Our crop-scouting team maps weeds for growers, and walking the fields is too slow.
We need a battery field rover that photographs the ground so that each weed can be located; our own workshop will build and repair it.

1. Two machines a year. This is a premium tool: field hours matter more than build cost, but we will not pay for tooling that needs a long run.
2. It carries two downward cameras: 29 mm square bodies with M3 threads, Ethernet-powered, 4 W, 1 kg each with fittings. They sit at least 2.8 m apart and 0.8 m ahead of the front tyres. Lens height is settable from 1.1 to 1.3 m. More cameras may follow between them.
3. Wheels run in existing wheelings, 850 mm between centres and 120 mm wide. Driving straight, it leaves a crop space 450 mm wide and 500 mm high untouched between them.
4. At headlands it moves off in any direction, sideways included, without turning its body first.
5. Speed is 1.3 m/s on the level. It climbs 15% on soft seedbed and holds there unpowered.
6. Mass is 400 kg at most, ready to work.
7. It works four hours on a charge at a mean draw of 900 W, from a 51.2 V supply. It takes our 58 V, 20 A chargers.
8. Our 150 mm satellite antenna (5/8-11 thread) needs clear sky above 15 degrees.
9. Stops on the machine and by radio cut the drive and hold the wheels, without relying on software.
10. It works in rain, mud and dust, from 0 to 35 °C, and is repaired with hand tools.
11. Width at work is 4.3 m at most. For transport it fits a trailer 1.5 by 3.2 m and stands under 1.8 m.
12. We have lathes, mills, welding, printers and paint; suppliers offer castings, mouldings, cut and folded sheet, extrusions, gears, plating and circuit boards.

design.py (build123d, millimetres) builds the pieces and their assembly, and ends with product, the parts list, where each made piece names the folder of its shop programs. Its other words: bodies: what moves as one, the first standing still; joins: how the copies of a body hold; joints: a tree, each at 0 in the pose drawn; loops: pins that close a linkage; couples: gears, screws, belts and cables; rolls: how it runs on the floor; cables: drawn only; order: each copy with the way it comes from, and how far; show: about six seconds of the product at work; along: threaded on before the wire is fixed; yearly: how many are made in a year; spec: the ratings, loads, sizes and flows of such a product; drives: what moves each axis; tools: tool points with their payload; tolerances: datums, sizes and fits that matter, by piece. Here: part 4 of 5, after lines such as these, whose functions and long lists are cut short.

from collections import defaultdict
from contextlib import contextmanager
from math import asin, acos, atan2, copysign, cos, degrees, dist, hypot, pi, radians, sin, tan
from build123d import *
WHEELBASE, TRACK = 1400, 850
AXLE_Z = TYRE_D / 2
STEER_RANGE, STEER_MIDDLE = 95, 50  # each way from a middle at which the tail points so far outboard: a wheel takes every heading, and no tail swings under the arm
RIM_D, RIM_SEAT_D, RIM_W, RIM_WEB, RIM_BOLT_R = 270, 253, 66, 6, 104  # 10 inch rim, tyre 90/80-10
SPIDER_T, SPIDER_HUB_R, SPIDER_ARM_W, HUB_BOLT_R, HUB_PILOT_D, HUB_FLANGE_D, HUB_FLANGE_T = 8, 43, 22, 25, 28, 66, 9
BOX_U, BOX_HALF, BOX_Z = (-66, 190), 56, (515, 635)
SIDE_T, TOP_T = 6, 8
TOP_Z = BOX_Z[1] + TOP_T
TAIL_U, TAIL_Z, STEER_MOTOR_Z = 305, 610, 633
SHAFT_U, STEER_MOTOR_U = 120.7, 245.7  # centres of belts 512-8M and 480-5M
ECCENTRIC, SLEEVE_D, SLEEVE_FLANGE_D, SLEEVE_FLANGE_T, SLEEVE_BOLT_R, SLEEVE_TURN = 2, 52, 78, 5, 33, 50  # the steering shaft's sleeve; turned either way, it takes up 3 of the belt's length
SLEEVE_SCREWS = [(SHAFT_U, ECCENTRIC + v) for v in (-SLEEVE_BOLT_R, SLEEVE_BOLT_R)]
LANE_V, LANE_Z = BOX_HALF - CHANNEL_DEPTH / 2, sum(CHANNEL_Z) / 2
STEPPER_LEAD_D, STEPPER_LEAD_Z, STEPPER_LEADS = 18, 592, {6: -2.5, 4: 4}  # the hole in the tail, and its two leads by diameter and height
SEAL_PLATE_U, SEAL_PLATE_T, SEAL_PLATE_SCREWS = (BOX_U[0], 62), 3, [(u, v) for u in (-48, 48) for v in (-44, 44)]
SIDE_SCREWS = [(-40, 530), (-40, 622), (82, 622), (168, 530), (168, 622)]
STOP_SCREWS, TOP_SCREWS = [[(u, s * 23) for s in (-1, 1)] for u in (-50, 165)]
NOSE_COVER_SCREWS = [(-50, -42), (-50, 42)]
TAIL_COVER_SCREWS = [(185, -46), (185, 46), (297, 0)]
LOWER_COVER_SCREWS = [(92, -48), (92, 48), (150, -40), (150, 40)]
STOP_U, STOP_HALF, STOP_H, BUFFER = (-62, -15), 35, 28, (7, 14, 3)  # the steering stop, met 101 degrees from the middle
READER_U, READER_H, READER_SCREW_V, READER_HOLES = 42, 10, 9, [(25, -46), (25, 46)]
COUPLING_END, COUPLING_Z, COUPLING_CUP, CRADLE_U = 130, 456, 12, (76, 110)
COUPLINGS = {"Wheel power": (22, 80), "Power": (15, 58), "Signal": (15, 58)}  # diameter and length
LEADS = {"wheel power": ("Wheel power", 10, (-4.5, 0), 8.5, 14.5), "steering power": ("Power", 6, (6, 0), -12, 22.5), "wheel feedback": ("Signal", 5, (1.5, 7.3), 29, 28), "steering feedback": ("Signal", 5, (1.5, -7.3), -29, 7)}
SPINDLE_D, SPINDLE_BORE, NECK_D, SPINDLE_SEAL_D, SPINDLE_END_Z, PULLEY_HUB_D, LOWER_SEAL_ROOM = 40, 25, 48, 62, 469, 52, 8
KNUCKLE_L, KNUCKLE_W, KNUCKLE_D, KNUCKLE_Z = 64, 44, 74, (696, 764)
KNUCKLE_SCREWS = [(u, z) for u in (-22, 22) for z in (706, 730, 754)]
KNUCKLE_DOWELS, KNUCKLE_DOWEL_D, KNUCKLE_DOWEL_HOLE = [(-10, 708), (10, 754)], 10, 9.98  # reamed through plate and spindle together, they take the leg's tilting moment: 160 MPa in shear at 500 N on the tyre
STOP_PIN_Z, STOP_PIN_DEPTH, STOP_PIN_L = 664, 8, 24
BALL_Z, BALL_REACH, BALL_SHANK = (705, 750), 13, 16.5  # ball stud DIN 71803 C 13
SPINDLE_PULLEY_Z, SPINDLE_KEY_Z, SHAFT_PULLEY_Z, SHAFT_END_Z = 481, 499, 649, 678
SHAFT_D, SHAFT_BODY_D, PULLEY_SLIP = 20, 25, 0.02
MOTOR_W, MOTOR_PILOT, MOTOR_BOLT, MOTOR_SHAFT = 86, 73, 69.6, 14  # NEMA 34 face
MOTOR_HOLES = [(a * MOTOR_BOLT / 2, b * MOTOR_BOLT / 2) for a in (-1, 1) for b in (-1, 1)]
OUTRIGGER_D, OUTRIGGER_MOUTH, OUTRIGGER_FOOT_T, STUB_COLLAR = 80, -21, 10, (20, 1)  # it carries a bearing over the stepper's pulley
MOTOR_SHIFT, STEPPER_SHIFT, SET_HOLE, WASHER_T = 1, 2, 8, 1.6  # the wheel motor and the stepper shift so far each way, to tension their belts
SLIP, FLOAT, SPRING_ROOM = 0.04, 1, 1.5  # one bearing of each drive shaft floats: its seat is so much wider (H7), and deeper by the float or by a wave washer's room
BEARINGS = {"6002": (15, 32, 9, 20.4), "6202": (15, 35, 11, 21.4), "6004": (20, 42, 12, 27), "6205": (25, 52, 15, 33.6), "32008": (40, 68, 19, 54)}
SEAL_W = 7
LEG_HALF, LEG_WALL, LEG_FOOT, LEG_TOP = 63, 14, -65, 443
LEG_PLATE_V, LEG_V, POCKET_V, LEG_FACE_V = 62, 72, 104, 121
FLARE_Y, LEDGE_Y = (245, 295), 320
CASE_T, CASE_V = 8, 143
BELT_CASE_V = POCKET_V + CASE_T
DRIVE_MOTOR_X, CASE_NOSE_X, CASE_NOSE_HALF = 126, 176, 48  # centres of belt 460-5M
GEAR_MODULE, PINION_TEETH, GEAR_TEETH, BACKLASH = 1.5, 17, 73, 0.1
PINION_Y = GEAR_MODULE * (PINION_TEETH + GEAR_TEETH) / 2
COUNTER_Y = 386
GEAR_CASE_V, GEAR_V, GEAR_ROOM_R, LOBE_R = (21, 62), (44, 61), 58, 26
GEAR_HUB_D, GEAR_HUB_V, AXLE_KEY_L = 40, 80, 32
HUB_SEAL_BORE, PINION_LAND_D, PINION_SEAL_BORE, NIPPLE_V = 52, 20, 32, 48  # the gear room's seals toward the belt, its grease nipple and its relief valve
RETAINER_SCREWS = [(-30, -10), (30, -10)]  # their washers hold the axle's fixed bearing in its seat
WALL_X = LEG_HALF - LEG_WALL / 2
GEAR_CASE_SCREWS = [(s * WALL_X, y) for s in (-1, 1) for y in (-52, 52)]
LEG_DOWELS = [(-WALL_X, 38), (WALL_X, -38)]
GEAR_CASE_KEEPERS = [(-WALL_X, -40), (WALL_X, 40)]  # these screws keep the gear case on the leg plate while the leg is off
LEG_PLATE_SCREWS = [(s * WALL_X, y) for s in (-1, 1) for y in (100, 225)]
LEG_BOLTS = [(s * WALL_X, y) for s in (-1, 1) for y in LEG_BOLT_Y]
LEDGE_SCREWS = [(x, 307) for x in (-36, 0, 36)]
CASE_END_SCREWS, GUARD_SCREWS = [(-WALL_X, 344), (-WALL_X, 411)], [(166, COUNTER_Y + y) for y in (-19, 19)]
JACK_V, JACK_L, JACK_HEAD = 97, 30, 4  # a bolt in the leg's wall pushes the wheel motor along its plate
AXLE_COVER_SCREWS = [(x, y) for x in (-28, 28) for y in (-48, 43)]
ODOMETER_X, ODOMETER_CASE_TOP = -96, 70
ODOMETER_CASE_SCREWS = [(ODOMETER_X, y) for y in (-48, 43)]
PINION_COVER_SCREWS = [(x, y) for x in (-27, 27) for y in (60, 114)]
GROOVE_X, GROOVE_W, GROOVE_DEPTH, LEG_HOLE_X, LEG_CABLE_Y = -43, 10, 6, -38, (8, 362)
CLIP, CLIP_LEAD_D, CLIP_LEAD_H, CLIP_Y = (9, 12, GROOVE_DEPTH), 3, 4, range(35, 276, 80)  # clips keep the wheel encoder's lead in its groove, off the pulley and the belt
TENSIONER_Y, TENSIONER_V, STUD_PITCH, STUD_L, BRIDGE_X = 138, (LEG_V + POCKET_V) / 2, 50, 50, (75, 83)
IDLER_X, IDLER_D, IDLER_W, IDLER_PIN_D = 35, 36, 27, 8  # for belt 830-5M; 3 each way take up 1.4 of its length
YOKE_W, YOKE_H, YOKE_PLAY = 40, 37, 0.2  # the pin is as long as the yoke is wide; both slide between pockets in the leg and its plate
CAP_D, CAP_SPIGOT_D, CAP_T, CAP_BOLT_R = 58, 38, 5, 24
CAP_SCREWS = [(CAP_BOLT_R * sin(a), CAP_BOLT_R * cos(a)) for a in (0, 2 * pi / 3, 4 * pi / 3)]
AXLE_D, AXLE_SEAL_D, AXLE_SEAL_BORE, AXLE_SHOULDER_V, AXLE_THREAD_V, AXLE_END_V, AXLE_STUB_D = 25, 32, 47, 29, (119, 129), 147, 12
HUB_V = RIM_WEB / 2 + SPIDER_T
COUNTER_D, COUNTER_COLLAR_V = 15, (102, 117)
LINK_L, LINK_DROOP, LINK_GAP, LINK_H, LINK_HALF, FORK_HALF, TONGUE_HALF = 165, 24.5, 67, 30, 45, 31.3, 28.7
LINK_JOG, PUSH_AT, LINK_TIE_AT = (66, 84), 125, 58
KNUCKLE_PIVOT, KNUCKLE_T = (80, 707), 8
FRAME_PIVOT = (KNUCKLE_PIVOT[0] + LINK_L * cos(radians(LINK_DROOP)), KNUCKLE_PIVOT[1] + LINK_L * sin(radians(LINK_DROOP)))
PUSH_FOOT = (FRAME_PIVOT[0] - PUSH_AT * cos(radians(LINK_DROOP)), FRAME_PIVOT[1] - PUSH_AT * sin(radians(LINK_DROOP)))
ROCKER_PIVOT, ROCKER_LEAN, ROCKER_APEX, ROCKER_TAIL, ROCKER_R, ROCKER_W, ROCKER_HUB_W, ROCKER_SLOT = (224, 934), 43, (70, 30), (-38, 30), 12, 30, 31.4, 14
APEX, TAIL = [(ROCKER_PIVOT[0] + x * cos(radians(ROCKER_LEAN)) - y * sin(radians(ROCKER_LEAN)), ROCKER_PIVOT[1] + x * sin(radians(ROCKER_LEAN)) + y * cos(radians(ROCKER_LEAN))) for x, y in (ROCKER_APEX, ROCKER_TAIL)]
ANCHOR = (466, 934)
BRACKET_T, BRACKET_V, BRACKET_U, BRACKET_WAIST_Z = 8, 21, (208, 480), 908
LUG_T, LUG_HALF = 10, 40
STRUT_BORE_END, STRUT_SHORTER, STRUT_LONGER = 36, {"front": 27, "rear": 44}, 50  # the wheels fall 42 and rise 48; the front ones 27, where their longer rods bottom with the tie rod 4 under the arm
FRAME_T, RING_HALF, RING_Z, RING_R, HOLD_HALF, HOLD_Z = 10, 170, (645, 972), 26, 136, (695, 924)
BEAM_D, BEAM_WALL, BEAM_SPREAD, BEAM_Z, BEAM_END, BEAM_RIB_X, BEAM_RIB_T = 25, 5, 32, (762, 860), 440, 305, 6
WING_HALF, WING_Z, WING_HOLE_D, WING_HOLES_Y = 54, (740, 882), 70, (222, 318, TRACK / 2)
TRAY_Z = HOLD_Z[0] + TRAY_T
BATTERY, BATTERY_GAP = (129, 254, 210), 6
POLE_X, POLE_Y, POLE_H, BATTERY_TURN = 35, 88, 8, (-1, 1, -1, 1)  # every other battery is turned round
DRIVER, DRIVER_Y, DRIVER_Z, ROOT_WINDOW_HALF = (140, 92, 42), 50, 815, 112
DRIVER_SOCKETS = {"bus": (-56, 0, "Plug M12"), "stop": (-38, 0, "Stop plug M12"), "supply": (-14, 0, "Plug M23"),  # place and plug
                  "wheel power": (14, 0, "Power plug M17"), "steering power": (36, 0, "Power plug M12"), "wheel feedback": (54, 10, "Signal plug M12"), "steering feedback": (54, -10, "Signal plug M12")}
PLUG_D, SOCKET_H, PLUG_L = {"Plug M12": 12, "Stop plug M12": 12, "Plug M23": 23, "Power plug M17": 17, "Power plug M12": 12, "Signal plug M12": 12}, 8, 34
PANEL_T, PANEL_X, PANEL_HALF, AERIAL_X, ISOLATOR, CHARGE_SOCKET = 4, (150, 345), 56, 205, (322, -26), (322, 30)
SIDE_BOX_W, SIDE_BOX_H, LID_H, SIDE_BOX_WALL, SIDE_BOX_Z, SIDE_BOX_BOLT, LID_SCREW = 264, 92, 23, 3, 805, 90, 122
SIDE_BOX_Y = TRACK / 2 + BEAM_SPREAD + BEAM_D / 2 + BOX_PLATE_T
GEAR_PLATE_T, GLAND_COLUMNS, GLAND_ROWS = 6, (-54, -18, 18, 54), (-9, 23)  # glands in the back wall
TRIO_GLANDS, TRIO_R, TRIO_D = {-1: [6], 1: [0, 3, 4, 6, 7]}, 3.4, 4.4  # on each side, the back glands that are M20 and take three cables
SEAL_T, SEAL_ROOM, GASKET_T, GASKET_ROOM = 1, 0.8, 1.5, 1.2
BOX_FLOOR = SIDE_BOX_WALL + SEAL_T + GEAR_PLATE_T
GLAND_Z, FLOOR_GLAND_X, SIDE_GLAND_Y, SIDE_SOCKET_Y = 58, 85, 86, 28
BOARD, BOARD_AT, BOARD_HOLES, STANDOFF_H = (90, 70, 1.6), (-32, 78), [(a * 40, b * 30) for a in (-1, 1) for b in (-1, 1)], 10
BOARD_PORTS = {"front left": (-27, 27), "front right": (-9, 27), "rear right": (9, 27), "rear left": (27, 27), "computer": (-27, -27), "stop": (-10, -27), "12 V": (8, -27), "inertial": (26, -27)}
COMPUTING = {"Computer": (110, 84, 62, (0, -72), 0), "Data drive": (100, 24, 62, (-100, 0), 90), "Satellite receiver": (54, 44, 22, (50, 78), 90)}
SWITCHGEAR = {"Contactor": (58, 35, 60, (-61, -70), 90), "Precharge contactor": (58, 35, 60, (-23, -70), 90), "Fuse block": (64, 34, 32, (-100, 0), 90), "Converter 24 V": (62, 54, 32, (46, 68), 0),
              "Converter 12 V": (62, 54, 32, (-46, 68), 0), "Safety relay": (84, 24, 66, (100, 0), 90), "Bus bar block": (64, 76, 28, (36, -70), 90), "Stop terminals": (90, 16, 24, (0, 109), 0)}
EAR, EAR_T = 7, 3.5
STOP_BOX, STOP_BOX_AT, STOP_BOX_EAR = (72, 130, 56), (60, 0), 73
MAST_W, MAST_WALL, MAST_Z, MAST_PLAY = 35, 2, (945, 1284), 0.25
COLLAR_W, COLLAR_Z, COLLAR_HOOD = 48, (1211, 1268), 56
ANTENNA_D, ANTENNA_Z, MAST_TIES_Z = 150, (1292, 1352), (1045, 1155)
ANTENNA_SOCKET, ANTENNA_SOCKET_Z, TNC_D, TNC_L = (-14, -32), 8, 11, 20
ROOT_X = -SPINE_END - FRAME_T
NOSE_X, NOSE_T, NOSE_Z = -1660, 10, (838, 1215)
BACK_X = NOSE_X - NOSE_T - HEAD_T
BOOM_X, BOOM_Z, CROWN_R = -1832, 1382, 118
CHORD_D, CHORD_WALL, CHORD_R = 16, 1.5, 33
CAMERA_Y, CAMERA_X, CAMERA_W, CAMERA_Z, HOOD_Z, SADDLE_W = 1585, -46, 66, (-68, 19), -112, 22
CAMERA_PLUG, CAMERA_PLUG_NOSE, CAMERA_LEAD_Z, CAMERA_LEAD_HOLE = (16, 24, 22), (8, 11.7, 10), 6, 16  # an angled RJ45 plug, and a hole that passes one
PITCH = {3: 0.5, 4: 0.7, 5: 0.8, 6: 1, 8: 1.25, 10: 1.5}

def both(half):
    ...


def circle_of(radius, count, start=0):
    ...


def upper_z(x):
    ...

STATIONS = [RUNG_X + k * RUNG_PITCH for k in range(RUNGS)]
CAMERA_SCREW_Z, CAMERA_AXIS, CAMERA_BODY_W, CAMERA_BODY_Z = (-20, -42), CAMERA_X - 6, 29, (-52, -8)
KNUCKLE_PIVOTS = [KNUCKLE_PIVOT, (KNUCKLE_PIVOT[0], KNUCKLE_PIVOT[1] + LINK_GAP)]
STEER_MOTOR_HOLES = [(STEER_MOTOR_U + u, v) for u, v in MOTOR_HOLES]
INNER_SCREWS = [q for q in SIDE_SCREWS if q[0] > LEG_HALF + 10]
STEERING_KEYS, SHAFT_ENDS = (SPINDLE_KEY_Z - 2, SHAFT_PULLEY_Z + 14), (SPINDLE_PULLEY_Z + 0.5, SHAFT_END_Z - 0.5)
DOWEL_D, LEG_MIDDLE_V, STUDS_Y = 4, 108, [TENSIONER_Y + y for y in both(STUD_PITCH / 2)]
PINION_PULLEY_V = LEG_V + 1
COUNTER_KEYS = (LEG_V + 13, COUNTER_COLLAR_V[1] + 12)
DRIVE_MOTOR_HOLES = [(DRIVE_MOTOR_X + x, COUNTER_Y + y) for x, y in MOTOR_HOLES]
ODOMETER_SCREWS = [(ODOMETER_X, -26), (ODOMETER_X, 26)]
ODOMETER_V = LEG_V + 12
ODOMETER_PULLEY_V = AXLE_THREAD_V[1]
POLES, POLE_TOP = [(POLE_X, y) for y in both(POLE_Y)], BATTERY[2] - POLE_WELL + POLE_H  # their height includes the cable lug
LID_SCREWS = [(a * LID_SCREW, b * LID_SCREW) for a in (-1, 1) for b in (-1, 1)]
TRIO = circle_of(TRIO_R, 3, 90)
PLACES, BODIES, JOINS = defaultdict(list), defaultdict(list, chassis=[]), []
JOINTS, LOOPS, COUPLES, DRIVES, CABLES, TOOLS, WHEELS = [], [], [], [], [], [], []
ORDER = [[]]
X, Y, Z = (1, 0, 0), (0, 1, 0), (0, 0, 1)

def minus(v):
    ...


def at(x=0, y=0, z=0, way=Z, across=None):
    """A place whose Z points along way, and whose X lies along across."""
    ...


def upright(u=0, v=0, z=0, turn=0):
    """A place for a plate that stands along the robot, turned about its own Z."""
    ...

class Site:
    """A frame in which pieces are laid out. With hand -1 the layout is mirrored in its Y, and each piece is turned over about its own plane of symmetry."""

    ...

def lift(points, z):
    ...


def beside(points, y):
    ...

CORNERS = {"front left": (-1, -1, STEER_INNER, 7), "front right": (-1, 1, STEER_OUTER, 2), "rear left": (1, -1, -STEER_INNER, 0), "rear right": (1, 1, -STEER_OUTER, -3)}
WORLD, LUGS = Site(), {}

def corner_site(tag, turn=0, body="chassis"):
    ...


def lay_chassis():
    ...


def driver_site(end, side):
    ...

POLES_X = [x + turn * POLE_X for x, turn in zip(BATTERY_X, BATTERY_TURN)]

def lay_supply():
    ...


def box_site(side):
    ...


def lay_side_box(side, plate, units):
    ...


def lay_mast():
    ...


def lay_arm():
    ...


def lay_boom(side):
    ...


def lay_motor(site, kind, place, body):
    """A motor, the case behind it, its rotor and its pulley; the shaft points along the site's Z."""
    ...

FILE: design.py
def lay_steering(tag, m):
    knuckle, shaft, rotor, (low, high) = f"{tag} knuckle", f"{tag} steering shaft", f"{tag} steering rotor", BOX_Z
    k = corner_site(tag, body=knuckle)
    housing = m.put("Steering housing", at())
    m.bearing("32008", at(z=low + LOWER_SEAL_ROOM), minus(Z), housing, knuckle)
    m.put("Lower spindle seal", at(z=low + SEAL_W, way=minus(Z)), minus(Z), 15, press=[housing])
    m.put("Seal plate", at(z=low - SEAL_PLATE_T), minus(Z), 15)
    m.screws("ISO7380", 4, 10, lift(SEAL_PLATE_SCREWS, low - SEAL_PLATE_T), minus(Z))
    m.put("Tail grommet", at(BOX_U[1], 0, STEPPER_LEAD_Z, X, Z), X, 12, press=[housing])
    m.bearing("32008", at(z=high, way=minus(Z)), Z, housing, knuckle)
    e = Site(m.frame, 1, m.body)  # the sleeve and the couplings lie the same way round at every corner
    with e.group(f"{tag} eccentric", Z, 160):
        sleeve = e.put("Eccentric sleeve", at(SHAFT_U, ECCENTRIC))
        races = [e.bearing("6004", at(SHAFT_U, 0, low), minus(Z), sleeve, shaft)]
        lay_shaft = e.put("Steering shaft", at(SHAFT_U), Z, 170, shaft)
        races += [e.bearing("6004", at(SHAFT_U, 0, high, minus(Z)), Z, sleeve, shaft)]
    JOINS.extend([race, lay_shaft, "press"] for race in races)
    plate = m.put("Top plate", at(), Z)
    m.screws("ISO10642", 6, 20, lift(TOP_SCREWS, TOP_Z), Z)
    m.put("Spindle seal", at(z=TOP_Z - SEAL_W), Z, 15, press=[plate])
    for name, (u, v) in zip(("Encoder grommet", "Blind grommet 8"), READER_HOLES):
        m.put(name, at(u, v, TOP_Z), Z, 10, press=[plate])
    with m.group(f"{tag} stop", Z, 30):
        block = m.put("Stop block", at(z=TOP_Z))
        m.several("Steering buffer", [at(STOP_U[1], v, STOP_PIN_Z, X) for v in both(STOP_HALF - BUFFER[0] / 2)], X, 10, glue=[block])
    m.screws("ISO4762", 6, 45, lift(STOP_SCREWS, TOP_Z + STOP_H), Z)
    m.put("Steering encoder", at(READER_U, 0, TOP_Z), Z, 10)
    m.screws("ISO4762", 3, 16, [(READER_U, s * READER_SCREW_V, TOP_Z + READER_H) for s in (-1, 1)], Z)
    with m.group(f"{tag} spindle", Z, 190):
        spindle = k.put("Spindle", at())
        out, foot = (cos(radians(STEER_MIDDLE)), -sin(radians(STEER_MIDDLE)), 0), NECK_D / 2 - STOP_PIN_DEPTH
        k.put("Stop pin", at(foot * out[0], foot * out[1], STOP_PIN_Z, out, Z), out, 15, glue=[spindle])  # 0.02 of play in its reamed hole, set with retaining compound
        k.put("Set screw M8x10, nylon patch", at(-KNUCKLE_L / 2, 0, BALL_Z[CORNERS[tag][0] < 0], minus(X)), minus(X), 12)  # plugs the ball stud's spare hole
        k.put("Steering encoder ring", at(z=TOP_Z + 2), minus(Z), 190, glue=[spindle])
    k.key(spindle, SPINDLE_D, 12, 25, 0, 0, SPINDLE_KEY_Z, knuckle)
    fixed = k.put("Spindle pulley", at(z=SPINDLE_PULLEY_Z), minus(Z))
    k.put("Spindle nut", at(z=SPINDLE_PULLEY_Z - 11), minus(Z), 20)
    for name, z, s in (("Spindle bush", SPINDLE_END_Z, -1), ("Spindle grommet", KNUCKLE_Z[1], 1)):
        k.put(name, at(z=z, way=(0, 0, s)), (0, 0, s), 10, press=[spindle])
    for z in STEERING_KEYS:
        m.key(lay_shaft, SHAFT_D, 6, 18, SHAFT_U, 0, z, shaft)
    small = m.put("Steering shaft small pulley", at(SHAFT_U, 0, SPINDLE_PULLEY_Z), minus(Z), body=shaft)
    belts = [m.belt("Spindle belt", 0, 0, SPINDLE_PULLEY_Z + 2, X)]
    e.screws("ISO7380", 5, 16, lift(SLEEVE_SCREWS, high + SLEEVE_FLANGE_T), Z)
    large = m.put("Steering shaft large pulley", at(SHAFT_U, 0, high), Z, body=shaft)
    for z, s in ((SPINDLE_PULLEY_Z, -1), (SHAFT_END_Z, 1)):
        m.put("End washer", at(SHAFT_U, 0, z, (0, 0, s)), (0, 0, s), 15, shaft)
        m.screws("ISO7380", 8, 16, [(SHAFT_U, 0, z + 2 * s)], (0, 0, s), shaft)
    with m.group(f"{tag} steering motor", minus(Z), 80):
        stator, armature, pulley = lay_motor(m, "Steering", (STEER_MOTOR_U, 0, STEER_MOTOR_Z), rotor)
    m.several("Washer M6", [at(u, v, TOP_Z) for u, v in STEER_MOTOR_HOLES[:2]], Z, 10)
    m.screws("ISO7380", 6, 20, lift(STEER_MOTOR_HOLES[:2], TOP_Z + WASHER_T), Z)
    belts += [m.belt("Steering motor belt", SHAFT_U, 0, SHAFT_PULLEY_Z + 2, X)]
    m.put("Outrigger", at(STEER_MOTOR_U), Z)
    m.screws("ISO4762", 6, 30, lift(STEER_MOTOR_HOLES[2:], TOP_Z + OUTRIGGER_FOOT_T), Z)
    m.put("Nose cover", at(z=TOP_Z), minus(X), 140)
    m.put("Cover tongue", at(z=TOP_Z), [(70, 0, 0), (0, 0, 100)])
    m.put("Tail gasket", at(z=TOP_Z), Z, 60, glue=[plate])
    m.put("Tail cover", at(z=TOP_Z), Z, 50)
    m.screws("ISO4762", 4, 12, lift(NOSE_COVER_SCREWS + TAIL_COVER_SCREWS, TOP_Z + 5), Z)
    with m.group(f"{tag} lower cover", minus(Z), 60):
        cover = m.put("Lower cover", at(z=low, way=minus(Z)))
        for kind, _, _, v, _ in LEADS.values():
            e.put(f"{kind} coupling", at(COUPLING_END, v, COUPLING_Z, minus(X)), Z, 80, rests=[cover])
    m.screws("ISO4762", 5, 16, lift(LOWER_COVER_SCREWS, low - 8), minus(Z))
    for s, name, screws, lead in ((-1, "Side plate", SIDE_SCREWS, "Power"), (1, "Inner plate", INNER_SCREWS, "Signal")):  # both are laid with flange sealant
        m.put(f"{lead} nose grommet", at(BOX_U[0], s * LANE_V, LANE_Z, X, Z), (0, s, 0), 25)
        with m.group(f"{tag} {name.lower()}", (0, s, 0), 20):
            plate = m.put(name, upright(v=s * (BOX_HALF + SIDE_T / 2)), flip="z")
            if s > 0:
                m.put("Cable bush", at(-m.hand * LEG_HOLE_X, BOX_HALF, AXLE_Z + LEG_CABLE_Y[1], minus(Y)), minus(Y), 10, press=[plate])
        m.screws("ISO7380", 6, 16, beside(screws, s * (BOX_HALF + SIDE_T)), (0, s, 0))
    middle, vertical = -m.hand * STEER_MIDDLE - CORNERS[tag][2], lambda u: ((u, 0, TOP_Z), Z)
    m.hinge(f"{tag} steering", knuckle, *vertical(0), moves=m.body, range=[middle - STEER_RANGE, middle + STEER_RANGE])
    m.hinge(shaft, m.body, *vertical(SHAFT_U))
    m.hinge(rotor, m.body, *vertical(STEER_MOTOR_U))
    COUPLES.extend([{"follows": shaft, "drive": f"{tag} steering", "between": [small, fixed], "belt": belts[0]}, {"follows": rotor, "drive": shaft, "between": [pulley, large], "belt": belts[1]}])
    DRIVES.append({"joint": f"{tag} steering", "by": [stator, armature], "rated": 52, "peak": 74, "speed": 60})  # 6 and 8.5 N m through 8.75 : 1
    return spindle


def leg_sites(m):
    """The leg's frame, which is the same way round at every corner, and the belt case's, in which X points to the drive motor."""
    leg = m.frame * Rot(Z=180 * (m.hand < 0)) * at(0, 0, AXLE_Z, Y, minus(X)).location
    return Site(leg, 1, m.body), Site(m.frame * at(0, 0, AXLE_Z, (0, m.hand, 0), minus(X)).location, m.hand, m.body)

def lay_drive(tag, m):
    wheel, pinion, counter, rotor, odometer, idler = (f"{tag} {name}" for name in ("wheel", "pinion", "countershaft", "drive rotor", "odometer", "idler"))
    g, c = leg_sites(m)
    a = Site(g.frame * Rot(Z=90 + CORNERS[tag][3] * 360 / GEAR_TEETH), 1, wheel)
    with g.group(f"{tag} leg", Z, 30):
        plate = g.put("Leg plate", at())
        for name, y in (("Gear hub seal", 0), ("Pinion seal", PINION_Y)):
            g.put(name, at(0, y, LEG_PLATE_V + 1), minus(Z), 15, press=[plate])
        g.several("Dowel", [at(x, y, LEG_V - 18) for x, y in LEG_DOWELS], Z, 20, press=[plate])  # m6 in reamed holes, shut in by the gear case and the leg; drawn nominal
        gear = a.put("Axle gear", at(z=GEAR_V[0]), minus(Z), 30)
        with g.group(f"{tag} pinion shaft", minus(Z), 80):
            pinion_shaft = g.put("Pinion shaft", at(0, PINION_Y, 0, Z, Y), body=pinion)
            pinion_races = [g.bearing("6202", at(0, PINION_Y, GEAR_V[0], minus(Z)), minus(Z), None, pinion)]
        g.key(pinion_shaft, COUNTER_D, 5, 16, 0, PINION_Y, PINION_PULLEY_V + 12, pinion, Y)
        low_pulley = g.put("Pinion pulley", at(0, PINION_Y, PINION_PULLEY_V, Z, Y), Z, 50, pinion)
        pinion_races += [g.bearing("6202", at(0, PINION_Y, POCKET_V), Z, None, pinion)]  # pressed while the shaft's other end stands on the anvil
        with g.group(f"{tag} gear case", minus(Z), 120):
            case = g.put("Gear case", at())
            g.put("Grease nipple", at(0, PINION_Y + LOBE_R, NIPPLE_V, Y), Y, 10)
            g.put("Relief valve", at(0, -LEG_HALF, NIPPLE_V, minus(Y)), minus(Y), 10)
            g.bearing("6205", at(z=AXLE_SHOULDER_V), Z, None, wheel)
            g.put("Wave washer 35", at(0, PINION_Y, GEAR_V[0] - BEARINGS["6202"][2] - SPRING_ROOM), Z, 40)
            g.put("Axle seal", at(z=GEAR_CASE_V[0] + SEAL_W, way=minus(Z)), minus(Z), 15, press=[case])  # a seal's rubber jacket is 0.2 over its bore; all seals are drawn nominal
            axle = a.put("Axle", at(), minus(Z), 130)
            a.key(axle, AXLE_D, 8, AXLE_KEY_L, 0, 0, (GEAR_V[0] + GEAR_HUB_V) / 2, wheel)
        g.screws("ISO4762", 6, 16, lift(GEAR_CASE_KEEPERS, GEAR_CASE_V[1] - 10), minus(Z))
        a.put("Axle spacer", at(z=GEAR_HUB_V), Z, 90)
        counter_races = [g.bearing("6002", at(0, COUNTER_Y, LEG_V, minus(Z)), Z, plate, counter)]
        with g.group(f"{tag} countershaft", Z, 30):
            countershaft = g.put("Countershaft", at(0, COUNTER_Y), body=counter)
            g.key(countershaft, COUNTER_D, 5, 16, 0, COUNTER_Y, COUNTER_KEYS[0], counter)
            high_pulley = g.put("Countershaft small pulley", at(0, COUNTER_Y, LEG_V), minus(Z), 50, counter)
        leg_belt = g.belt("Leg belt", 0, PINION_Y, PINION_PULLEY_V + 2, Y)
        with g.group(f"{tag} leg shell", Z, 90):  # it goes on like a lid, over the belt
            leg = g.put("Leg", at())
            g.several("Cable clip", [at(GROOVE_X, y, POCKET_V + GROOVE_DEPTH, minus(Z)) for y in CLIP_Y], minus(Z), 40, glue=[leg])
            g.bearing("6205", at(z=POCKET_V), minus(Z), leg, wheel)
            g.several("Large washer M6", [at(x, y, POCKET_V, minus(Z)) for x, y in RETAINER_SCREWS], minus(Z), 40)
            g.screws("ISO7380", 6, 12, lift(RETAINER_SCREWS, POCKET_V - WASHER_T), minus(Z))
        g.screws("ISO7380", 6, 55, lift(LEG_PLATE_SCREWS, LEG_FACE_V), Z)
        g.screws("ISO4762", 6, 35, lift(GEAR_CASE_SCREWS, GEAR_CASE_V[1] - 10), minus(Z))
        a.put("Axle nut", at(z=AXLE_THREAD_V[0] + 9, way=minus(Z)), Z, 30)
        axle_pulley = a.put("Axle pulley", at(z=ODOMETER_PULLEY_V), Z, 25)
        a.put("Set screw", at(AXLE_STUB_D / 2 + 8, 0, ODOMETER_PULLEY_V + 5.5, X), X, 12)
        with g.group(f"{tag} odometer", minus(X), 30):
            g.put("Odometer case", at())
            parts = [g.copy("Wheel encoder", at(ODOMETER_X, 0, ODOMETER_V)), g.copy("Wheel encoder shaft", at(ODOMETER_X, 0, ODOMETER_V), odometer)]
            g.step(parts, Z, 40)
            g.screws("ISO4762", 4, 8, lift(ODOMETER_SCREWS, ODOMETER_V + EAR_T), Z)
            odometer_pulley = g.put("Axle pulley", at(ODOMETER_X, 0, ODOMETER_PULLEY_V), Z, 25, odometer)
            g.put("Set screw", at(ODOMETER_X + AXLE_STUB_D / 2 + 8, 0, ODOMETER_PULLEY_V + 5.5, X), X, 12, odometer)
        odometer_belt = g.belt("Odometer belt", 0, 0, ODOMETER_PULLEY_V + 13, minus(X))
        g.put("Axle cover", at(z=LEG_FACE_V), Z, 40)
        g.put("Pinion cover", at(z=LEG_FACE_V + 2), Z, 20)
        g.screws("ISO7380", 5, 12, lift(AXLE_COVER_SCREWS + ODOMETER_CASE_SCREWS + PINION_COVER_SCREWS, LEG_FACE_V + 4), Z)
        g.put("Leg cap", at(0, LEG_FOOT, 0, minus(Y)), minus(Y), 15)
        g.screws("ISO4762", 5, 16, [(s * WALL_X, LEG_FOOT - 8, LEG_MIDDLE_V) for s in (-1, 1)], minus(Y))
        g.several("Tensioner stud", [at(LEG_HALF - LEG_WALL + STUD_L, y, TENSIONER_V, X) for y in STUDS_Y], X, 20)  # set with threadlocker
        g.several("Nut M6", [at(BRIDGE_X[0], y, TENSIONER_V, minus(X)) for y in STUDS_Y], X, 35)
        with g.group(f"{tag} tensioner", X, 85):
            yoke = g.put("Tensioner yoke", at(IDLER_X, TENSIONER_Y, TENSIONER_V))
            roller = g.put("Idler", at(IDLER_X, TENSIONER_Y, TENSIONER_V - IDLER_W / 2), minus(X), 30, idler)
            g.put("Idler pin", at(IDLER_X, TENSIONER_Y, TENSIONER_V - YOKE_W / 2), Z, 45, press=[yoke])  # pressed through both cheeks, and shut in by the leg and its plate
        g.several("Nut M6", [at(BRIDGE_X[1], y, TENSIONER_V, X) for y in STUDS_Y], X, 20)
        with c.group(f"{tag} jack", X, 20):
            c.put("Jack bolt", at(DRIVE_MOTOR_X - MOTOR_W / 2 - JACK_HEAD, COUNTER_Y, JACK_V, X))
            c.put("Nut M6", at(LEG_HALF, COUNTER_Y, JACK_V, X), minus(X), 25)
        c.put("Set screw M6x8, nylon patch", at(-LEG_HALF, COUNTER_Y, JACK_V, minus(X)), minus(X), 12)  # plugs the jack's hole of the other hand
        c.put("Motor plate", at(z=POCKET_V + CASE_T / 2), Z, flip="z")
        g.key(countershaft, COUNTER_D, 5, 16, 0, COUNTER_Y, COUNTER_KEYS[1], counter)
        big_pulley = g.put("Countershaft large pulley", at(0, COUNTER_Y, COUNTER_COLLAR_V[1]), Z, 50, counter)
        counter_races += [c.bearing("6002", at(0, COUNTER_Y, CASE_V), Z, None, counter)]  # pressed while the anvil reaches the shaft through the leg plate
    middle, face = (BELT_CASE_V + CASE_V) / 2, CASE_V + CASE_T
    c.screws("ISO4762", 8, 70, lift(LEG_BOLTS[2:], BELT_CASE_V), Z)
    c.put("Case end", at(z=middle), Z, 40, flip="z")
    c.screws("ISO4762", 8, 100, lift(LEG_BOLTS[:2], CASE_V), Z)
    with c.group(f"{tag} drive motor", minus(Z), 45):
        stator, armature, pulley = lay_motor(c, "Drive", (DRIVE_MOTOR_X, COUNTER_Y, POCKET_V), rotor)
    c.several("Washer M6", [at(x, y, BELT_CASE_V) for x, y in DRIVE_MOTOR_HOLES], Z, 10)
    c.screws("ISO4762", 6, 20, lift(DRIVE_MOTOR_HOLES, BELT_CASE_V + WASHER_T), Z)
    belt = c.belt("Drive motor belt", 0, COUNTER_Y, COUNTER_COLLAR_V[1] + 4, X)
    case_plate = c.put("Case plate", at(z=CASE_V + CASE_T / 2), Z, 20, flip="z")
    c.screws("ISO7380", 5, 16, lift(LEDGE_SCREWS + CASE_END_SCREWS, face), Z)
    with c.group(f"{tag} bearing cap", Z, 20):
        c.put("Bearing cap", at(0, COUNTER_Y, CASE_V), flip="x")
        c.put("Wave washer 32", at(0, COUNTER_Y, CASE_V + BEARINGS["6002"][2]), minus(Z), 15)
    c.screws("ISO4762", 4, 12, [(x, COUNTER_Y + y, face + CAP_T) for x, y in CAP_SCREWS], Z)
    with c.group(f"{tag} belt guard", X, 250):  # once the jack has tensioned the belt
        c.put("Belt guard", at(z=middle), flip="z")
        c.several("Case spacer", [at(x, y, BELT_CASE_V) for x, y in GUARD_SCREWS], Z, 45)
    c.screws("ISO7380", 5, 45, lift(GUARD_SCREWS, face), Z)
    c.several("Blind grommet 8", [at(x, y, face) for x, y in DRIVE_MOTOR_HOLES], Z, 10, press=[case_plate])
    JOINS.extend([race, shaft, "press"] for races, shaft in ((pinion_races, pinion_shaft), (counter_races, countershaft)) for race in races)
    a.put("Spider", at(z=HUB_V - SPIDER_T / 2), minus(Z), 20)
    a.screws("ISO4762", 6, 16, lift(circle_of(HUB_BOLT_R, 6), HUB_V - SPIDER_T), minus(Z))
    rim, tyre = a.copy("Rim", at()), a.copy("Tyre", at())
    a.step([rim, tyre], minus(Z), 120)
    a.screws("ISO7380", 8, 16, lift(circle_of(RIM_BOLT_R, 4), -RIM_WEB / 2), minus(Z))
    for name, site, x, y in ((wheel, g, 0, 0), (pinion, g, 0, PINION_Y), (counter, g, 0, COUNTER_Y), (rotor, c, DRIVE_MOTOR_X, COUNTER_Y), (odometer, g, ODOMETER_X, 0), (idler, g, IDLER_X, TENSIONER_Y)):
        site.hinge(name, m.body, (x, y, 0 if name == wheel else POCKET_V), (0, 0, CORNERS[tag][1]))  # all turn the same way about the robot's Y
    COUPLES.extend([{"follows": pinion, "drive": wheel, "ratio": -GEAR_TEETH / PINION_TEETH, "between": [pinion_shaft, gear]}, {"follows": counter, "drive": pinion, "between": [high_pulley, low_pulley], "belt": leg_belt},
                    {"follows": rotor, "drive": counter, "between": [pulley, big_pulley], "belt": belt}, {"follows": odometer, "drive": wheel, "between": [odometer_pulley, axle_pulley], "belt": odometer_belt},
                    {"follows": idler, "drive": pinion, "between": [roller, low_pulley], "belt": leg_belt, "crossed": True}])
    DRIVES.append({"joint": wheel, "by": [stator, armature], "rated": 75, "peak": 125, "speed": 430, "brake": True})  # 2.1 N m through 40 : 1; the driver limits the peak, and the controller holds the speed to 1 m/s above 100 N m
    WHEELS.append([wheel, tyre])


def under_link(along, v, below):
    """A point so far along the upper link from its frame pivot, and so far below its middle."""
    s, c = sin(radians(LINK_DROOP)), cos(radians(LINK_DROOP))
    return FRAME_PIVOT[0] - along * c + below * s, v, FRAME_PIVOT[1] + LINK_GAP - along * s - below * c


def lay_linkage(tag):
    knuckle, upper, lower, push, rocker, strut, plunger = (f"{tag} {name}" for name in ("knuckle", "upper link", "lower link", "push rod", "rocker", "strut", "strut rod"))
    c, m = corner_site(tag), corner_site(tag, CORNERS[tag][2], f"{tag} module")
    frame_pivots, heading = [FRAME_PIVOT, (FRAME_PIVOT[0], FRAME_PIVOT[1] + LINK_GAP)], lambda p, q: degrees(atan2(q[1] - p[1], q[0] - p[0]))

    def bushes(piece, points, half, body, sides=(-1, 1)):
        for s in sides:
            c.several("Pivot bush", [at(u, s * half, z, (0, s, 0)) for u, z in points], (0, s, 0), 12, body, press=[piece])

    def bolt(point, length, body=None, cap=False):
        head = c.put(f"Pivot bolt 10x{length}", at(point[0], -length / 2, point[1], minus(Y)), minus(Y), length + 16, body)
        c.nuts([(point[0], length / 2, point[1])], Y, body)
        if cap and CORNERS[tag][0] < 0:
            c.put("Pivot cap", at(point[0], -length / 2, point[1], minus(Y)), minus(Y), 12, body, press=[head])

    for s, lug in zip((-1, 1), LUGS[tag]):
        c.several("Lug bush", [at(u, s * (LUG_HALF - LUG_T), z, (0, s, 0)) for u, z in frame_pivots], (0, s, 0), 12, press=[lug])
    for name, body, pivot in zip(("Lower link", "Upper link"), (lower, upper), frame_pivots):
        with c.group(body, minus(X), 60):
            bushes(c.put(name, upright(pivot[0], 0, pivot[1], 180 + LINK_DROOP), body=body, flip="z"), [pivot], TONGUE_HALF, body)
        bolt(pivot, 2 * LUG_HALF, cap=True)
    with c.group(f"{tag} corner", minus(X), 500):
        spindle = lay_steering(tag, m)
        lay_drive(tag, m)
        for s in (-1, 1):
            with c.group(f"{tag} knuckle plate {s + 2}", (0, s, 0), 60):
                plate = c.put("Knuckle plate", upright(v=s * (KNUCKLE_W + KNUCKLE_T) / 2), body=knuckle, flip="z")
                bushes(plate, KNUCKLE_PIVOTS, KNUCKLE_W / 2 + KNUCKLE_T, knuckle, [s])
            c.screws("ISO7380", 6, 16, beside(KNUCKLE_SCREWS, s * (KNUCKLE_W / 2 + KNUCKLE_T)), (0, s, 0), knuckle)
            c.several("Knuckle dowel", [at(u, s * (KNUCKLE_W / 2 - KNUCKLE_T), z, (0, s, 0)) for u, z in KNUCKLE_DOWELS], (0, s, 0), 20, knuckle, press=[spindle, plate])
    for pivot, body in zip(KNUCKLE_PIVOTS, (lower, upper)):
        bolt(pivot, 2 * LINK_HALF, body, True)
    with c.group(rocker, Z, 80):
        bushes(c.put("Rocker", upright(ROCKER_PIVOT[0], 0, ROCKER_PIVOT[1], ROCKER_LEAN), body=rocker, flip="z"), [ROCKER_PIVOT], ROCKER_HUB_W / 2, rocker)
    bolt(ROCKER_PIVOT, 2 * BRACKET_V + BRACKET_T)
    c.put("Push rod", upright(PUSH_FOOT[0], 0, PUSH_FOOT[1], heading(PUSH_FOOT, TAIL)), minus(X), 12, push, "z")
    bolt(PUSH_FOOT, 2 * LINK_HALF, lower)
    bolt(TAIL, ROCKER_W, rocker)
    place, end = upright(ANCHOR[0], 0, ANCHOR[1], heading(ANCHOR, APEX)), tag.split()[0]
    parts = [c.copy("Strut sleeve", place, strut, "z"), c.copy(f"{end.capitalize()} strut rod", place, plunger, "z")]
    c.step(parts, Z, 100)
    bolt(ANCHOR, 2 * BRACKET_V + BRACKET_T)
    bolt(APEX, ROCKER_W, rocker)
    tie = c.copy("Link tie", at(*under_link(LINK_TIE_AT, 0, 0), (cos(radians(LINK_DROOP)), 0, sin(radians(LINK_DROOP))), Y), upper, "z")
    ORDER[-1].append({"put": [tie], "in_place": "tied"})
    JOINS.append([tie, BODIES[upper][0], "tie"])
    for name, carrier, (u, z) in ((lower, "chassis", frame_pivots[0]), (upper, "chassis", frame_pivots[1]), (knuckle, lower, KNUCKLE_PIVOTS[0]), (push, lower, PUSH_FOOT), (rocker, "chassis", ROCKER_PIVOT), (strut, "chassis", ANCHOR)):
        c.hinge(name, carrier, (u, 0, z), (0, c.hand, 0))
    JOINTS.append({"name": f"{tag} ride height", "type": "slide", "on": strut, "moves": plunger, "at": c.spot(ANCHOR[0], 0, ANCHOR[1]), "axis": c.way(tuple(place.x_dir)), "range": [-STRUT_SHORTER[end], STRUT_LONGER], "holds_by": parts})
    LOOPS.extend({"between": pair, "at": c.spot(u, 0, z), "axis": list(Y)} for pair, (u, z) in (([upper, knuckle], KNUCKLE_PIVOTS[1]), ([push, rocker], TAIL), ([plunger, rocker], APEX)))


def lay_tie_rod(end, z):
    """Joins the two knuckles of one end."""
    name = "front" if end < 0 else "rear"
    w, x, (left, right), bar, far = WORLD, end * (WHEELBASE / 2 + KNUCKLE_L / 2), (f"{name} left knuckle", f"{name} right knuckle"), f"{name} tie rod", f"{name} tie rod end"
    ball, out = x + end * BALL_REACH, (end, 0, 0)
    parts = [w.copy("Ball stud", at(x, -TRACK / 2, z, out), left), w.copy("Ball stud", at(x, TRACK / 2, z, out), right), w.copy("Ball socket", at(ball, -TRACK / 2, z, out, Y), bar),
             w.copy("Tie rod", at(ball, -TRACK / 2, z, out, Y), bar), w.copy("Ball socket", at(ball, TRACK / 2, z, out, minus(Y)), far)]
    w.step(parts, out, 14)
    JOINTS.append({"name": bar, "type": "ball", "on": left, "moves": bar, "at": [ball, -TRACK / 2, z], "axis": list(Y)})
    JOINTS.append({"name": far, "type": "slide", "on": bar, "moves": far, "at": [ball, TRACK / 2, z], "axis": list(Y), "range": [-4, 4], "holds_by": parts[-2:]})
    LOOPS.append({"between": [far, right], "type": "ball", "at": [ball, TRACK / 2, z], "axis": list(Y)})


lay_chassis()
lay_supply()
for corner in CORNERS:
    lay_linkage(corner)
for end, z in zip((-1, 1), BALL_Z):
    lay_tie_rod(end, z)
lay_side_box(-1, "Computer plate", COMPUTING)
lay_side_box(1, "Switchgear plate", SWITCHGEAR)
lay_mast()
lay_arm()
lay_boom(-1)
lay_boom(1)


# Rail     Source                                   Feeds
# 51.2 V   four 12.8 V 80 Ah batteries in series    100 A fuse on the pole, isolator, then the fuse block, by 16 mm2: 80 A to the contactors, 5 A to the converters, 25 A from the charging socket;
#                                                   the return runs from the fuse block and the bus bar block to the first battery. The frame carries no current
# 51.2 V   two contactors in series, 100 A          fused bus bar, then each corner's driver by 2 x 4 mm2 (25 A fuse; 22 A at peak). The precharge resistor bridges only the second, which closes a second later
# 24 V     converter, 5 A                           safety relay, both contactor coils, and by a lead of its own (2 cores) the radio receiver in the stop box
# 24 V     safety relay's contacts, 2 A             stop terminals, then a yellow lead (4 cores) to each driver: brake supply, safe torque off A and B, 0 V. The brakes have no other supply
# 12 V     converter, 10 A                          computer (which feeds drive, receiver and cameras), control board (which feeds the drivers' logic and the inertial unit)
# Stop: button and radio receiver lie in series in both channels of the safety relay (4 cores). Either channel drops both contactors (4 cores each: coil and mirror contact), the drivers' gate supply
# and the brakes' supply, with no software in the way; the spring brakes take the motion, and the motors' 42 V at full speed stay under the bus voltage.
# The control board commands the drivers over CAN, reads the safety relay's signal contact, and closes its enable loop with a dry relay contact (4 cores).
# The stop leads carry 24 V and fit no bus socket: their plugs are B-coded at the drivers, and have five poles at the control board.
# Each driver serves its corner by four leads through the hollow spindle, and each lead parts at a coupling under the lower cover. The three thin ones have M12 plugs, 15 across,
# which pass the spindle one after another; the wheel power lead is threaded last, and its M17 plug is crimped on afterwards:
#   wheel power        5 cores   motor 3 x 2.5 mm2 (14 A, 23 at peak; plug and coupling 26 A), brake 2 x 0.5 mm2 (24 V, closes without power); 10 across
#   steering power     4 cores   stepper 4 x 0.75 mm2 (6 A; plug and coupling 16 A); 6 across
#   wheel feedback     10 cores  motor encoder 6, wheel encoder 4; two leads leave the coupling through a two-hole seal
#   steering feedback  10 cores  stepper encoder 6, absolute encoder 4; likewise
# Cable lugs, ferrules and the M5 plugs at the wheel encoders and absolute encoders are left off
RED, DARK, PALE, YELLOW = "#b3161c plastic", "black rubber", "white plastic", "yellow plastic"
BEAM_MID_Z, POLE_Z, OVER_CASES_Z, CROSSING_Z = sum(BEAM_Z) / 2, TRAY_Z + POLE_TOP - 3, TRAY_Z + BATTERY[2] + 7, 925
FUSED_WAYS = {"front left": (30, 22), "front right": (30, -24), "rear left": (-20, 26), "rear right": (6, -24)}


def via(site, *points, radius=0):
    """Corners of a cable's way, as (body, point, radius)."""
    return [(site.body, site.point(q), radius) for q in points]


def cable(d, finish, corners):
    """A cable along straights between corners, each rounded to 3.3 diameters or more, as far as there is room."""
    legs = [b[1] - a[1] for a, b in zip(corners, corners[1:])]
    wanted = [0] + [max(corner[2], 3.3 * d) * tan(radians(a.get_angle(b)) / 2) for corner, a, b in zip(corners[1:], legs, legs[1:])] + [0]
    room = [min(1, leg.length / (a + b + 1e-6)) for leg, a, b in zip(legs, wanted, wanted[1:])]
    cut = [t * min(a, b) for t, a, b in zip(wanted, [1] + room, room + [1])]
    through = []
    for k, leg in enumerate(legs):
        way = leg.normalized()
        ends = [(corners[k][0], corners[k][1] + way * cut[k]), (corners[k + 1][0], corners[k + 1][1] - way * cut[k + 1])]
        through += [[body, [round(c, 2) for c in point], [round(c, 4) for c in way]] for body, point in ends[(ends[1][1] - ends[0][1]).length < 1:]]
    CABLES.append({"d": d, "finish": finish, "through": through})


def strand(corners, offset):
    """The corners of one cable of a bundle, which starts off the bundle's middle by offset."""
    ways = [(b[1] - a[1]).normalized() for a, b in zip(corners, corners[1:])]
    out = []
    for (body, point, radius), before, after in zip(corners, ways[:1] + ways, ways + ways[-1:]):
        mitre = (before + after).normalized()
        offset -= before * (offset.dot(mitre) / before.dot(mitre))
        out.append((body, point + offset, radius))
        offset -= after * offset.dot(after)
    return out


TRIO_OFFSETS = [Vector(x, 0, -y) for x, y in TRIO]


def trio(corners):
    """The corners of three cables side by side, which leave a side box from their third corner by the holes of a gland."""
    return [strand(corners[3::-1], offset)[:0:-1] + strand(corners[2:], offset)[1:] for offset in TRIO_OFFSETS]


def terminal(side, name, x=0, y=0):
    """A point on top of a unit in a side box."""
    _, _, height, at_plate, _ = (COMPUTING if side < 0 else SWITCHGEAR)[name]
    return at_plate[0] + x, at_plate[1] + y, BOX_FLOOR + height


def port(name):
    return BOARD_AT[0] + BOARD_PORTS[name][0], BOARD_AT[1] + BOARD_PORTS[name][1], BOX_FLOOR + STANDOFF_H + BOARD[2]


def arch(side, start, end, height):
    return via(box_site(side), start, (*start[:2], height), (*end[:2], height), end)


def out_of_box(side, start, height, column, row, reach):
    """From a terminal through a back gland; its column is counted from the front."""
    return arch(side, start, (-side * GLAND_COLUMNS[column], GLAND_ROWS[row], -reach), height)


def into_plug(end, side, socket):
    """The last two corners of a lead to a driver; one for the far row passes over the near row."""
    x, y, _ = DRIVER_SOCKETS[socket]
    return via(driver_site(end, side), (x, y, DRIVER[2] + PLUG_L + 34 - 0.6 * side * y), (x, y, DRIVER[2] + PLUG_L))


def to_driver(end, side, along, x, z):
    """From a side beam to the side of a driver."""
    return via(WORLD, (end * x, side * TRACK / 2, z)) + via(driver_site(end, side), (along, side * 125, DRIVER[2] + PLUG_L + 34))


def over_batteries(x, side):
    """From one side of the chassis to the other, under the upper tubes."""
    return via(WORLD, (x, side * 215, CROSSING_Z), (x, -side * 215, CROSSING_Z))


def wire_corner(tag):
    end, side, turn, _ = CORNERS[tag]
    c, m, k = corner_site(tag), corner_site(tag, turn, f"{tag} module"), corner_site(tag, body=f"{tag} knuckle")
    g, z, lane, link = leg_sites(m)[0], LANE_Z, LANE_V, corner_site(tag, body=f"{tag} upper link")
    cradle = {name: v * (1 if kind == "Signal" else m.hand) for name, (kind, _, _, v, _) in LEADS.items()}
    trunk = via(m, (0, 0, COUPLING_Z - 6)) + via(k, (0, 0, 797), (70, 6, 793)) + via(link, (118, 19, 786)) + via(c, (230, 6, 811), (258, 0, BEAM_MID_Z)) + to_driver(end, side, 36, 385, BEAM_MID_Z)
    for name, (kind, d, place, _, under) in LEADS.items():
        way, mouth = strand(trunk, Vector(k.way((*place, 0)))), COUPLING_END - COUPLINGS[kind][1]
        start = via(m, (mouth + COUPLING_CUP, cradle[name], COUPLING_Z), (42, cradle[name], COUPLING_Z))
        tied = via(link, *[under_link(LINK_TIE_AT + along, under, (LINK_H + d) / 2) for along in (32, -14)])
        cable(d, DARK if kind == "Signal" else RED, start + way[:4] + tied + way[4:] + into_plug(end, side, name))
    clipped = POCKET_V + GROOVE_DEPTH - CLIP_LEAD_H
    odometer = via(g, (ODOMETER_X + 17, 0, ODOMETER_V + 30), (ODOMETER_X + 17, 0, LEG_FACE_V + 13), (GROOVE_X, LEG_CABLE_Y[0] - 1.5, LEG_FACE_V + 13), (GROOVE_X, LEG_CABLE_Y[0] - 1.5, clipped), (GROOVE_X, LEDGE_Y - 30, clipped),
                   (GROOVE_X, LEDGE_Y - 5, POCKET_V - 5), (LEG_HOLE_X, LEG_CABLE_Y[1], POCKET_V - 5), (LEG_HOLE_X, LEG_CABLE_Y[1], lane - 2))
    (hole_u, hole_v), top, motor, stepper = READER_HOLES[0], TOP_Z + 13, MOTOR_W / 2 - DRIVE_MOTOR_X, STEER_MOTOR_U - MOTOR_W / 2
    low, high = (STEPPER_LEAD_Z + height for height in STEPPER_LEADS.values())
    for d, finish, lead, above, tail, (u, v, turn_z) in (  # each ends down the well, at u and v
            (10, RED, "wheel power", 0, via(m, (motor, 4 - lane, z), (BOX_U[0] - 6, -lane, z), (168, -lane, z)), (168, 15, z)),  # wheel motor and brake
            (5, DARK, "wheel feedback", 1.6, via(m, (motor, lane, z), (160, lane, z)), (160, 24, z - 25)),  # its encoder
            (CLIP_LEAD_D, DARK, "wheel feedback", -2.6, odometer + via(m, (170, lane - 2, z - 13)), (170, 24, z - 22)),  # wheel encoder
            (6, RED, "steering power", 0, via(m, (stepper, 0, low)), (157, 0, low)),  # stepper
            (4, DARK, "steering feedback", 1.6, via(m, (stepper, 0, high), (176, 0, high)), (157, -9, high)),  # its encoder
            (3, DARK, "steering feedback", -2.1, via(m, (READER_U, -14, top - 7), (READER_U, -26, top - 7), (hole_u, hole_v, top), (hole_u, hole_v, z + 14), (158, hole_v, z + 14)), (158, -18, z + 14))):  # absolute encoder
        cable(d, finish, tail + via(m, (u, v, turn_z), (u, v, BOX_Z[0] + 5), (u, cradle[lead], COUPLING_Z + above), (COUPLING_END - COUPLING_CUP, cradle[lead], COUPLING_Z + above)))


def wire_drivers():
    for k, (tag, (end, side, *_)) in enumerate(CORNERS.items()):
        outer, inner, low = (0, 1, SIDE_BOX_Z + GLAND_ROWS[0]) if end < 0 else (3, 2, SIDE_BOX_Z + GLAND_ROWS[0])
        enter = lambda z: via(WORLD, (end * 20 if side > 0 else end * 60, side * 270, z + 40), (end * 115, side * 345, z + 4), (end * 125, side * TRACK / 2, z))
        tap, reach, height = terminal(1, "Bus bar block", *FUSED_WAYS[tag]), SIDE_BOX_Y - TRACK / 2, 65 + 10 * end if side > 0 else 59 - 3 * end
        supply = out_of_box(1, tap, height, outer, 0, reach) if side > 0 else out_of_box(1, tap, height, outer, 1, 150) + via(WORLD, (end * 50, 310, CROSSING_Z)) + over_batteries(end * 46, 1) + enter(low + 12)
        plus, common, stop = trio(supply + to_driver(end, side, DRIVER_SOCKETS["supply"][0], 352, low + 12 * (side < 0)) + into_plug(end, side, "supply"))
        cable(TRIO_D, RED, plus)
        cable(TRIO_D, DARK, common)
        start = terminal(1, "Stop terminals", 36 - 24 * k)
        cable(TRIO_D, YELLOW, via(box_site(1), start, (*start[:2], height)) + stop[2:-2] + into_plug(end, side, "stop"))
        bus = out_of_box(-1, port(tag), 42, outer, 0, reach) if side < 0 else out_of_box(-1, port(tag), 62, inner, 0, 190) + over_batteries(end * 30, -1) + enter(low + 12)
        cable(5, DARK, bus + to_driver(end, side, DRIVER_SOCKETS["bus"][0], 334, low + 12 * (side > 0)) + into_plug(end, side, "bus"))

def wire_supply():
    w, under, wing = WORLD, RING_Z[1] - 26, WING_HOLES_Y[1]
    for a, b, s in zip(POLES_X, POLES_X[1:], BATTERY_TURN):
        cable(8, RED, via(w, (a + 9, s * POLE_Y, POLE_Z), (b - 9, s * POLE_Y, POLE_Z)))
    (x, y), (charge_x, charge_y) = ISOLATOR, CHARGE_SOCKET
    cable(8, RED, via(w, (POLES_X[3] + 33, POLE_Y - 10, OVER_CASES_Z), (POLES_X[3] + 33, y - 5, OVER_CASES_Z), (x, y - 5, OVER_CASES_Z), (x, y - 5, under)))
    cable(8, RED, out_of_box(1, terminal(1, "Fuse block", 0, 0), 84, 2, 0, SIDE_BOX_Y - wing) + via(w, (x, wing, 800), (x, 190, 876), (x, y + 5, 876), (x, y + 5, under)))
    cable(8, DARK, out_of_box(1, terminal(1, "Bus bar block", -4, 6), 92, 1, 0, 130) + via(w, (-84, 220, OVER_CASES_Z), (-84, POLE_Y, OVER_CASES_Z), (-124, POLE_Y, OVER_CASES_Z), (-152, POLE_Y, POLE_Z), (POLES_X[0] + 9, POLE_Y, POLE_Z)))
    cable(7, DARK, out_of_box(1, terminal(1, "Fuse block", 0, 22), 72, 2, 1, SIDE_BOX_Y - wing + 12) + via(w, (charge_x + 12, wing - 12, 825), (charge_x + 12, 190, 896), (charge_x, charge_y, 896), (charge_x, charge_y, under)))
    for d, finish, start, end, height in (
            (8, RED, ("Fuse block", 0, -22), ("Contactor", -8, -20), 98), (8, RED, ("Contactor", -8, 6), ("Precharge contactor", 8, 6), 98), (8, RED, ("Precharge contactor", -8, -20), ("Bus bar block", -14, -24), 100),
            (5, DARK, ("Fuse block", -10, 26), ("Converter 12 V", -24, 10), 60), (5, DARK, ("Converter 12 V", -24, 22), ("Converter 24 V", -24, 22), 62),
            (6, DARK, ("Bus bar block", -28, -5), ("Fuse block", -6, -11), 80), (4, DARK, ("Converter 24 V", 24, 0), ("Safety relay", 0, 34), 92), (4, DARK, ("Safety relay", 0, -24), ("Contactor", 8, 24), 106),
            (4, DARK, ("Safety relay", 0, -36), ("Precharge contactor", 8, 22), 100), (6, YELLOW, ("Safety relay", -5, 26), ("Stop terminals", 24, 0), 100)):
        cable(d, finish, arch(1, terminal(1, *start), terminal(1, *end), height))
    for d, finish, start, aside in ((5, YELLOW, terminal(1, "Safety relay"), -2.2), (4, DARK, terminal(1, "Converter 24 V", 14, -16), 2.7)):  # the stop's two channels, and its receiver's supply
        foot = (STOP_BOX_AT[0], STOP_BOX_AT[1] + aside)
        cable(d, finish, via(box_site(1), start, (*start[:2], 93), (*foot, 93), (*foot, SIDE_BOX_H + LID_H + GASKET_ROOM)))
    gland = (GLAND_COLUMNS[2], GLAND_ROWS[1])  # the link between the boxes; on the left it lies over the spine tube
    link = (via(box_site(1), (*gland, 20), (*gland, -140)) + via(w, (-10, 215, CROSSING_Z - 3), (-10, -60, CROSSING_Z - 3), (-14, -115, RING_Z[1] - 1), (-24, -175, RING_Z[1] - 1))
            + via(box_site(-1), (*gland, -130), (*gland, 20)))
    for offset, start, end, height in zip(TRIO_OFFSETS, (("Safety relay", 0, 18), ("Converter 12 V", 24, 6), ("Converter 12 V", 24, -12)), (port("stop"), port("12 V"), terminal(-1, "Computer", 40, 20)), (103, 74, 90)):
        way = [(body, point + offset, radius) for body, point, radius in link]
        first, last = ((box_site(s).frame.inverse() * Pos(q)).position for s, (_, q, _) in ((1, way[0]), (-1, way[-1])))
        cable(TRIO_D, DARK, arch(1, terminal(1, *start), tuple(first), height)[:-1] + way[1:-1] + arch(-1, tuple(last), end, height)[1:])


def wire_computer():
    b, w, wall, computer = box_site(-1), WORLD, SIDE_BOX_W / 2, lambda x, y: terminal(-1, "Computer", x, y)
    for start, end, height in ((computer(-48, 0), terminal(-1, "Data drive", 0, -30), 86), (computer(-50, 34), port("computer"), 86), (computer(50, 34), terminal(-1, "Satellite receiver", 14, -20), 86)):
        cable(4, DARK, arch(-1, start, end, height))
    cable(3, DARK, via(b, computer(52, 8), (52, -64, 96), (100, SIDE_SOCKET_Y, 96), (100, SIDE_SOCKET_Y, GLAND_Z), (wall - 8, SIDE_SOCKET_Y, GLAND_Z)))
    cable(4, DARK, out_of_box(-1, terminal(-1, "Satellite receiver", 0, -10), 50, 3, 1, 130) + via(w, (92, -215, CROSSING_Z), (92, -20, CROSSING_Z - 5), (AERIAL_X, 0, CROSSING_Z - 5), (AERIAL_X, 0, RING_Z[1] - 10)))
    down = lambda x: via(w, *[(x, -MAST_W / 2 - 2.5, z) for z in (MAST_TIES_Z[1] + 8, MAST_TIES_Z[0] - 8)])
    receiver = terminal(-1, "Satellite receiver", 0, SIDE_GLAND_Y - COMPUTING["Satellite receiver"][3][1])
    cable(5, DARK, via(w, (*ANTENNA_SOCKET, ANTENNA_Z[0] + ANTENNA_SOCKET_Z - TNC_L), (*ANTENNA_SOCKET, COLLAR_Z[1] - 5), (-8, -28, COLLAR_Z[0] - 5)) + down(-5) + via(w, (20, -30, 1001), (40, -75, 994), (105, -175, 980), (212, -400, 925))
          + via(b, (205, SIDE_GLAND_Y + 4, 20), (wall + 60, SIDE_GLAND_Y, GLAND_Z), (*receiver[:2], GLAND_Z), receiver))
    inertial = port("inertial")
    cable(5, DARK, via(w, (30, 0, COLLAR_Z[0] + 2), (30, 0, COLLAR_Z[0] - 9), (18, -23, COLLAR_Z[0] - 24)) + down(10) + via(w, (34, -26, 1002), (56, -70, 994), (135, -178, 966), (168, -480, 900), (170, -500, 780), (205, -505, 700), (185, -520, 605), radius=45)
          + via(b, (FLOOR_GLAND_X, -wall - 52, GLAND_Z), (FLOOR_GLAND_X, inertial[1] - 10, GLAND_Z), (*inertial[:2], GLAND_Z), inertial))


def wire_camera(side):
    """Wound round the boom, in through the head's cheek, along the arm and over the chassis, with its spare length beside the mast."""
    w, boom = WORLD, Site(Pos(BOOM_X, 0, BOOM_Z), side)
    wound = [(x, CAMERA_Y - 190 - 105 * k, z) for k, (x, z) in enumerate(circle_of(CHORD_R + 26, 3, 240) * 4)][:10]
    way = via(boom, (CAMERA_AXIS, CAMERA_Y - CAMERA_PLUG[1] / 2, CAMERA_LEAD_Z), (CAMERA_AXIS, CAMERA_Y - 80, CAMERA_LEAD_Z)) + via(boom, *wound, (10, 300, -110), (40, 190, -190), (60, 50, -215), radius=58)
    lane = lambda k: side * (25 + 30 * (k % 2)) - 20
    way += via(w, (BACK_X - 40, side * 20, 1142), (NOSE_X + 60, side * 20, 1138), *[(x, lane(k), upper_z(x) + (14 if (k + (side > 0)) % 2 else 42)) for k, x in enumerate(STATIONS[1:-1])], (ROOT_X, side * 20 - 20, RING_Z[1] + 12), (-170, side * 20 - 10, RING_Z[1] + 6), radius=150)
    spare = [(-115, -35, 1000), (-140, -60, 1058), (-165, -100, 1048), (-135, -135, 985)] if side < 0 else [(-80, 48, 985), (-48, 42, 1054), (35, 45, 1058), (102, 30, 990), (98, -80, 982), (-10, -110, 982)]
    column = int(side > 0)
    way += via(w, *spare, (GLAND_COLUMNS[column] - 10, -200, 975), radius=22 + 30 * column)
    cable(5, PALE, way + out_of_box(-1, terminal(-1, "Computer", -20 + 20 * column, 10), 96, column, 1, 150)[::-1])


for corner in CORNERS:
    wire_corner(corner)
wire_drivers()
wire_supply()
wire_computer()
wire_camera(-1)
wire_camera(1)


# ================================================================ The pieces
ALU, SHEET, STEEL, ORANGE = "aluminium 6061-T6", "aluminium 5052-H32", "steel C45", "#f07316 plastic"
BLACK, GREY, WHITE = "black plastic", "#c6cbcd plastic", "white plastic"


def made(name, material=ALU, finish="aluminium", **more):
    return {name: {"folder": name.lower().replace(" ", "_"), "material": material, "finish": finish, **more}}


def bought(name, what, finish, material, grams=None, **more):
    return {name: {"bought": what, "finish": finish, "material": material, **({"grams": grams} if grams else {}), **more}}


def thread(male, d, start, end, pitch=None):
    return {"male": male, "d": d, "pitch": pitch or PITCH[d], "from": list(start), "to": list(end)}


def axial(male, d, start, end, pitch=None):
    return {"threads": [thread(male, d, (0, 0, start), (0, 0, end), pitch)]}


BOX_THREADS = [thread(False, 8, (x, y, SIDE_BOX_H), (x, y, SIDE_BOX_H - 16)) for x, y in LID_SCREWS]
STEPPER, SERVO = "closed-loop stepper motor NEMA 34, 48 V 6 A, 8.5 N m, with encoder", "brushless servo motor 86 mm, 48 V 660 W, 3000 rpm, 2.1 N m, 3.5 at peak, with encoder and spring-applied brake 2.5 N m 24 V"
WHEEL, STRUT, TIE = "scooter wheel 90/80-10, split rim with tyre and tube", "turnbuckle strut M10 with lock nuts and rod ends", "tie rod 12 mm with two ball joints DIN 71802, one end adjustable"
ODOMETER, STOP = "incremental wheel encoder 38 mm, 1024 pulses, 12 V", "emergency stop button, two channels, in a box with radio stop receiver"
MOTOR_THREADS = [thread(False, 6, (x, y, 0), (x, y, -12)) for x, y in MOTOR_HOLES]
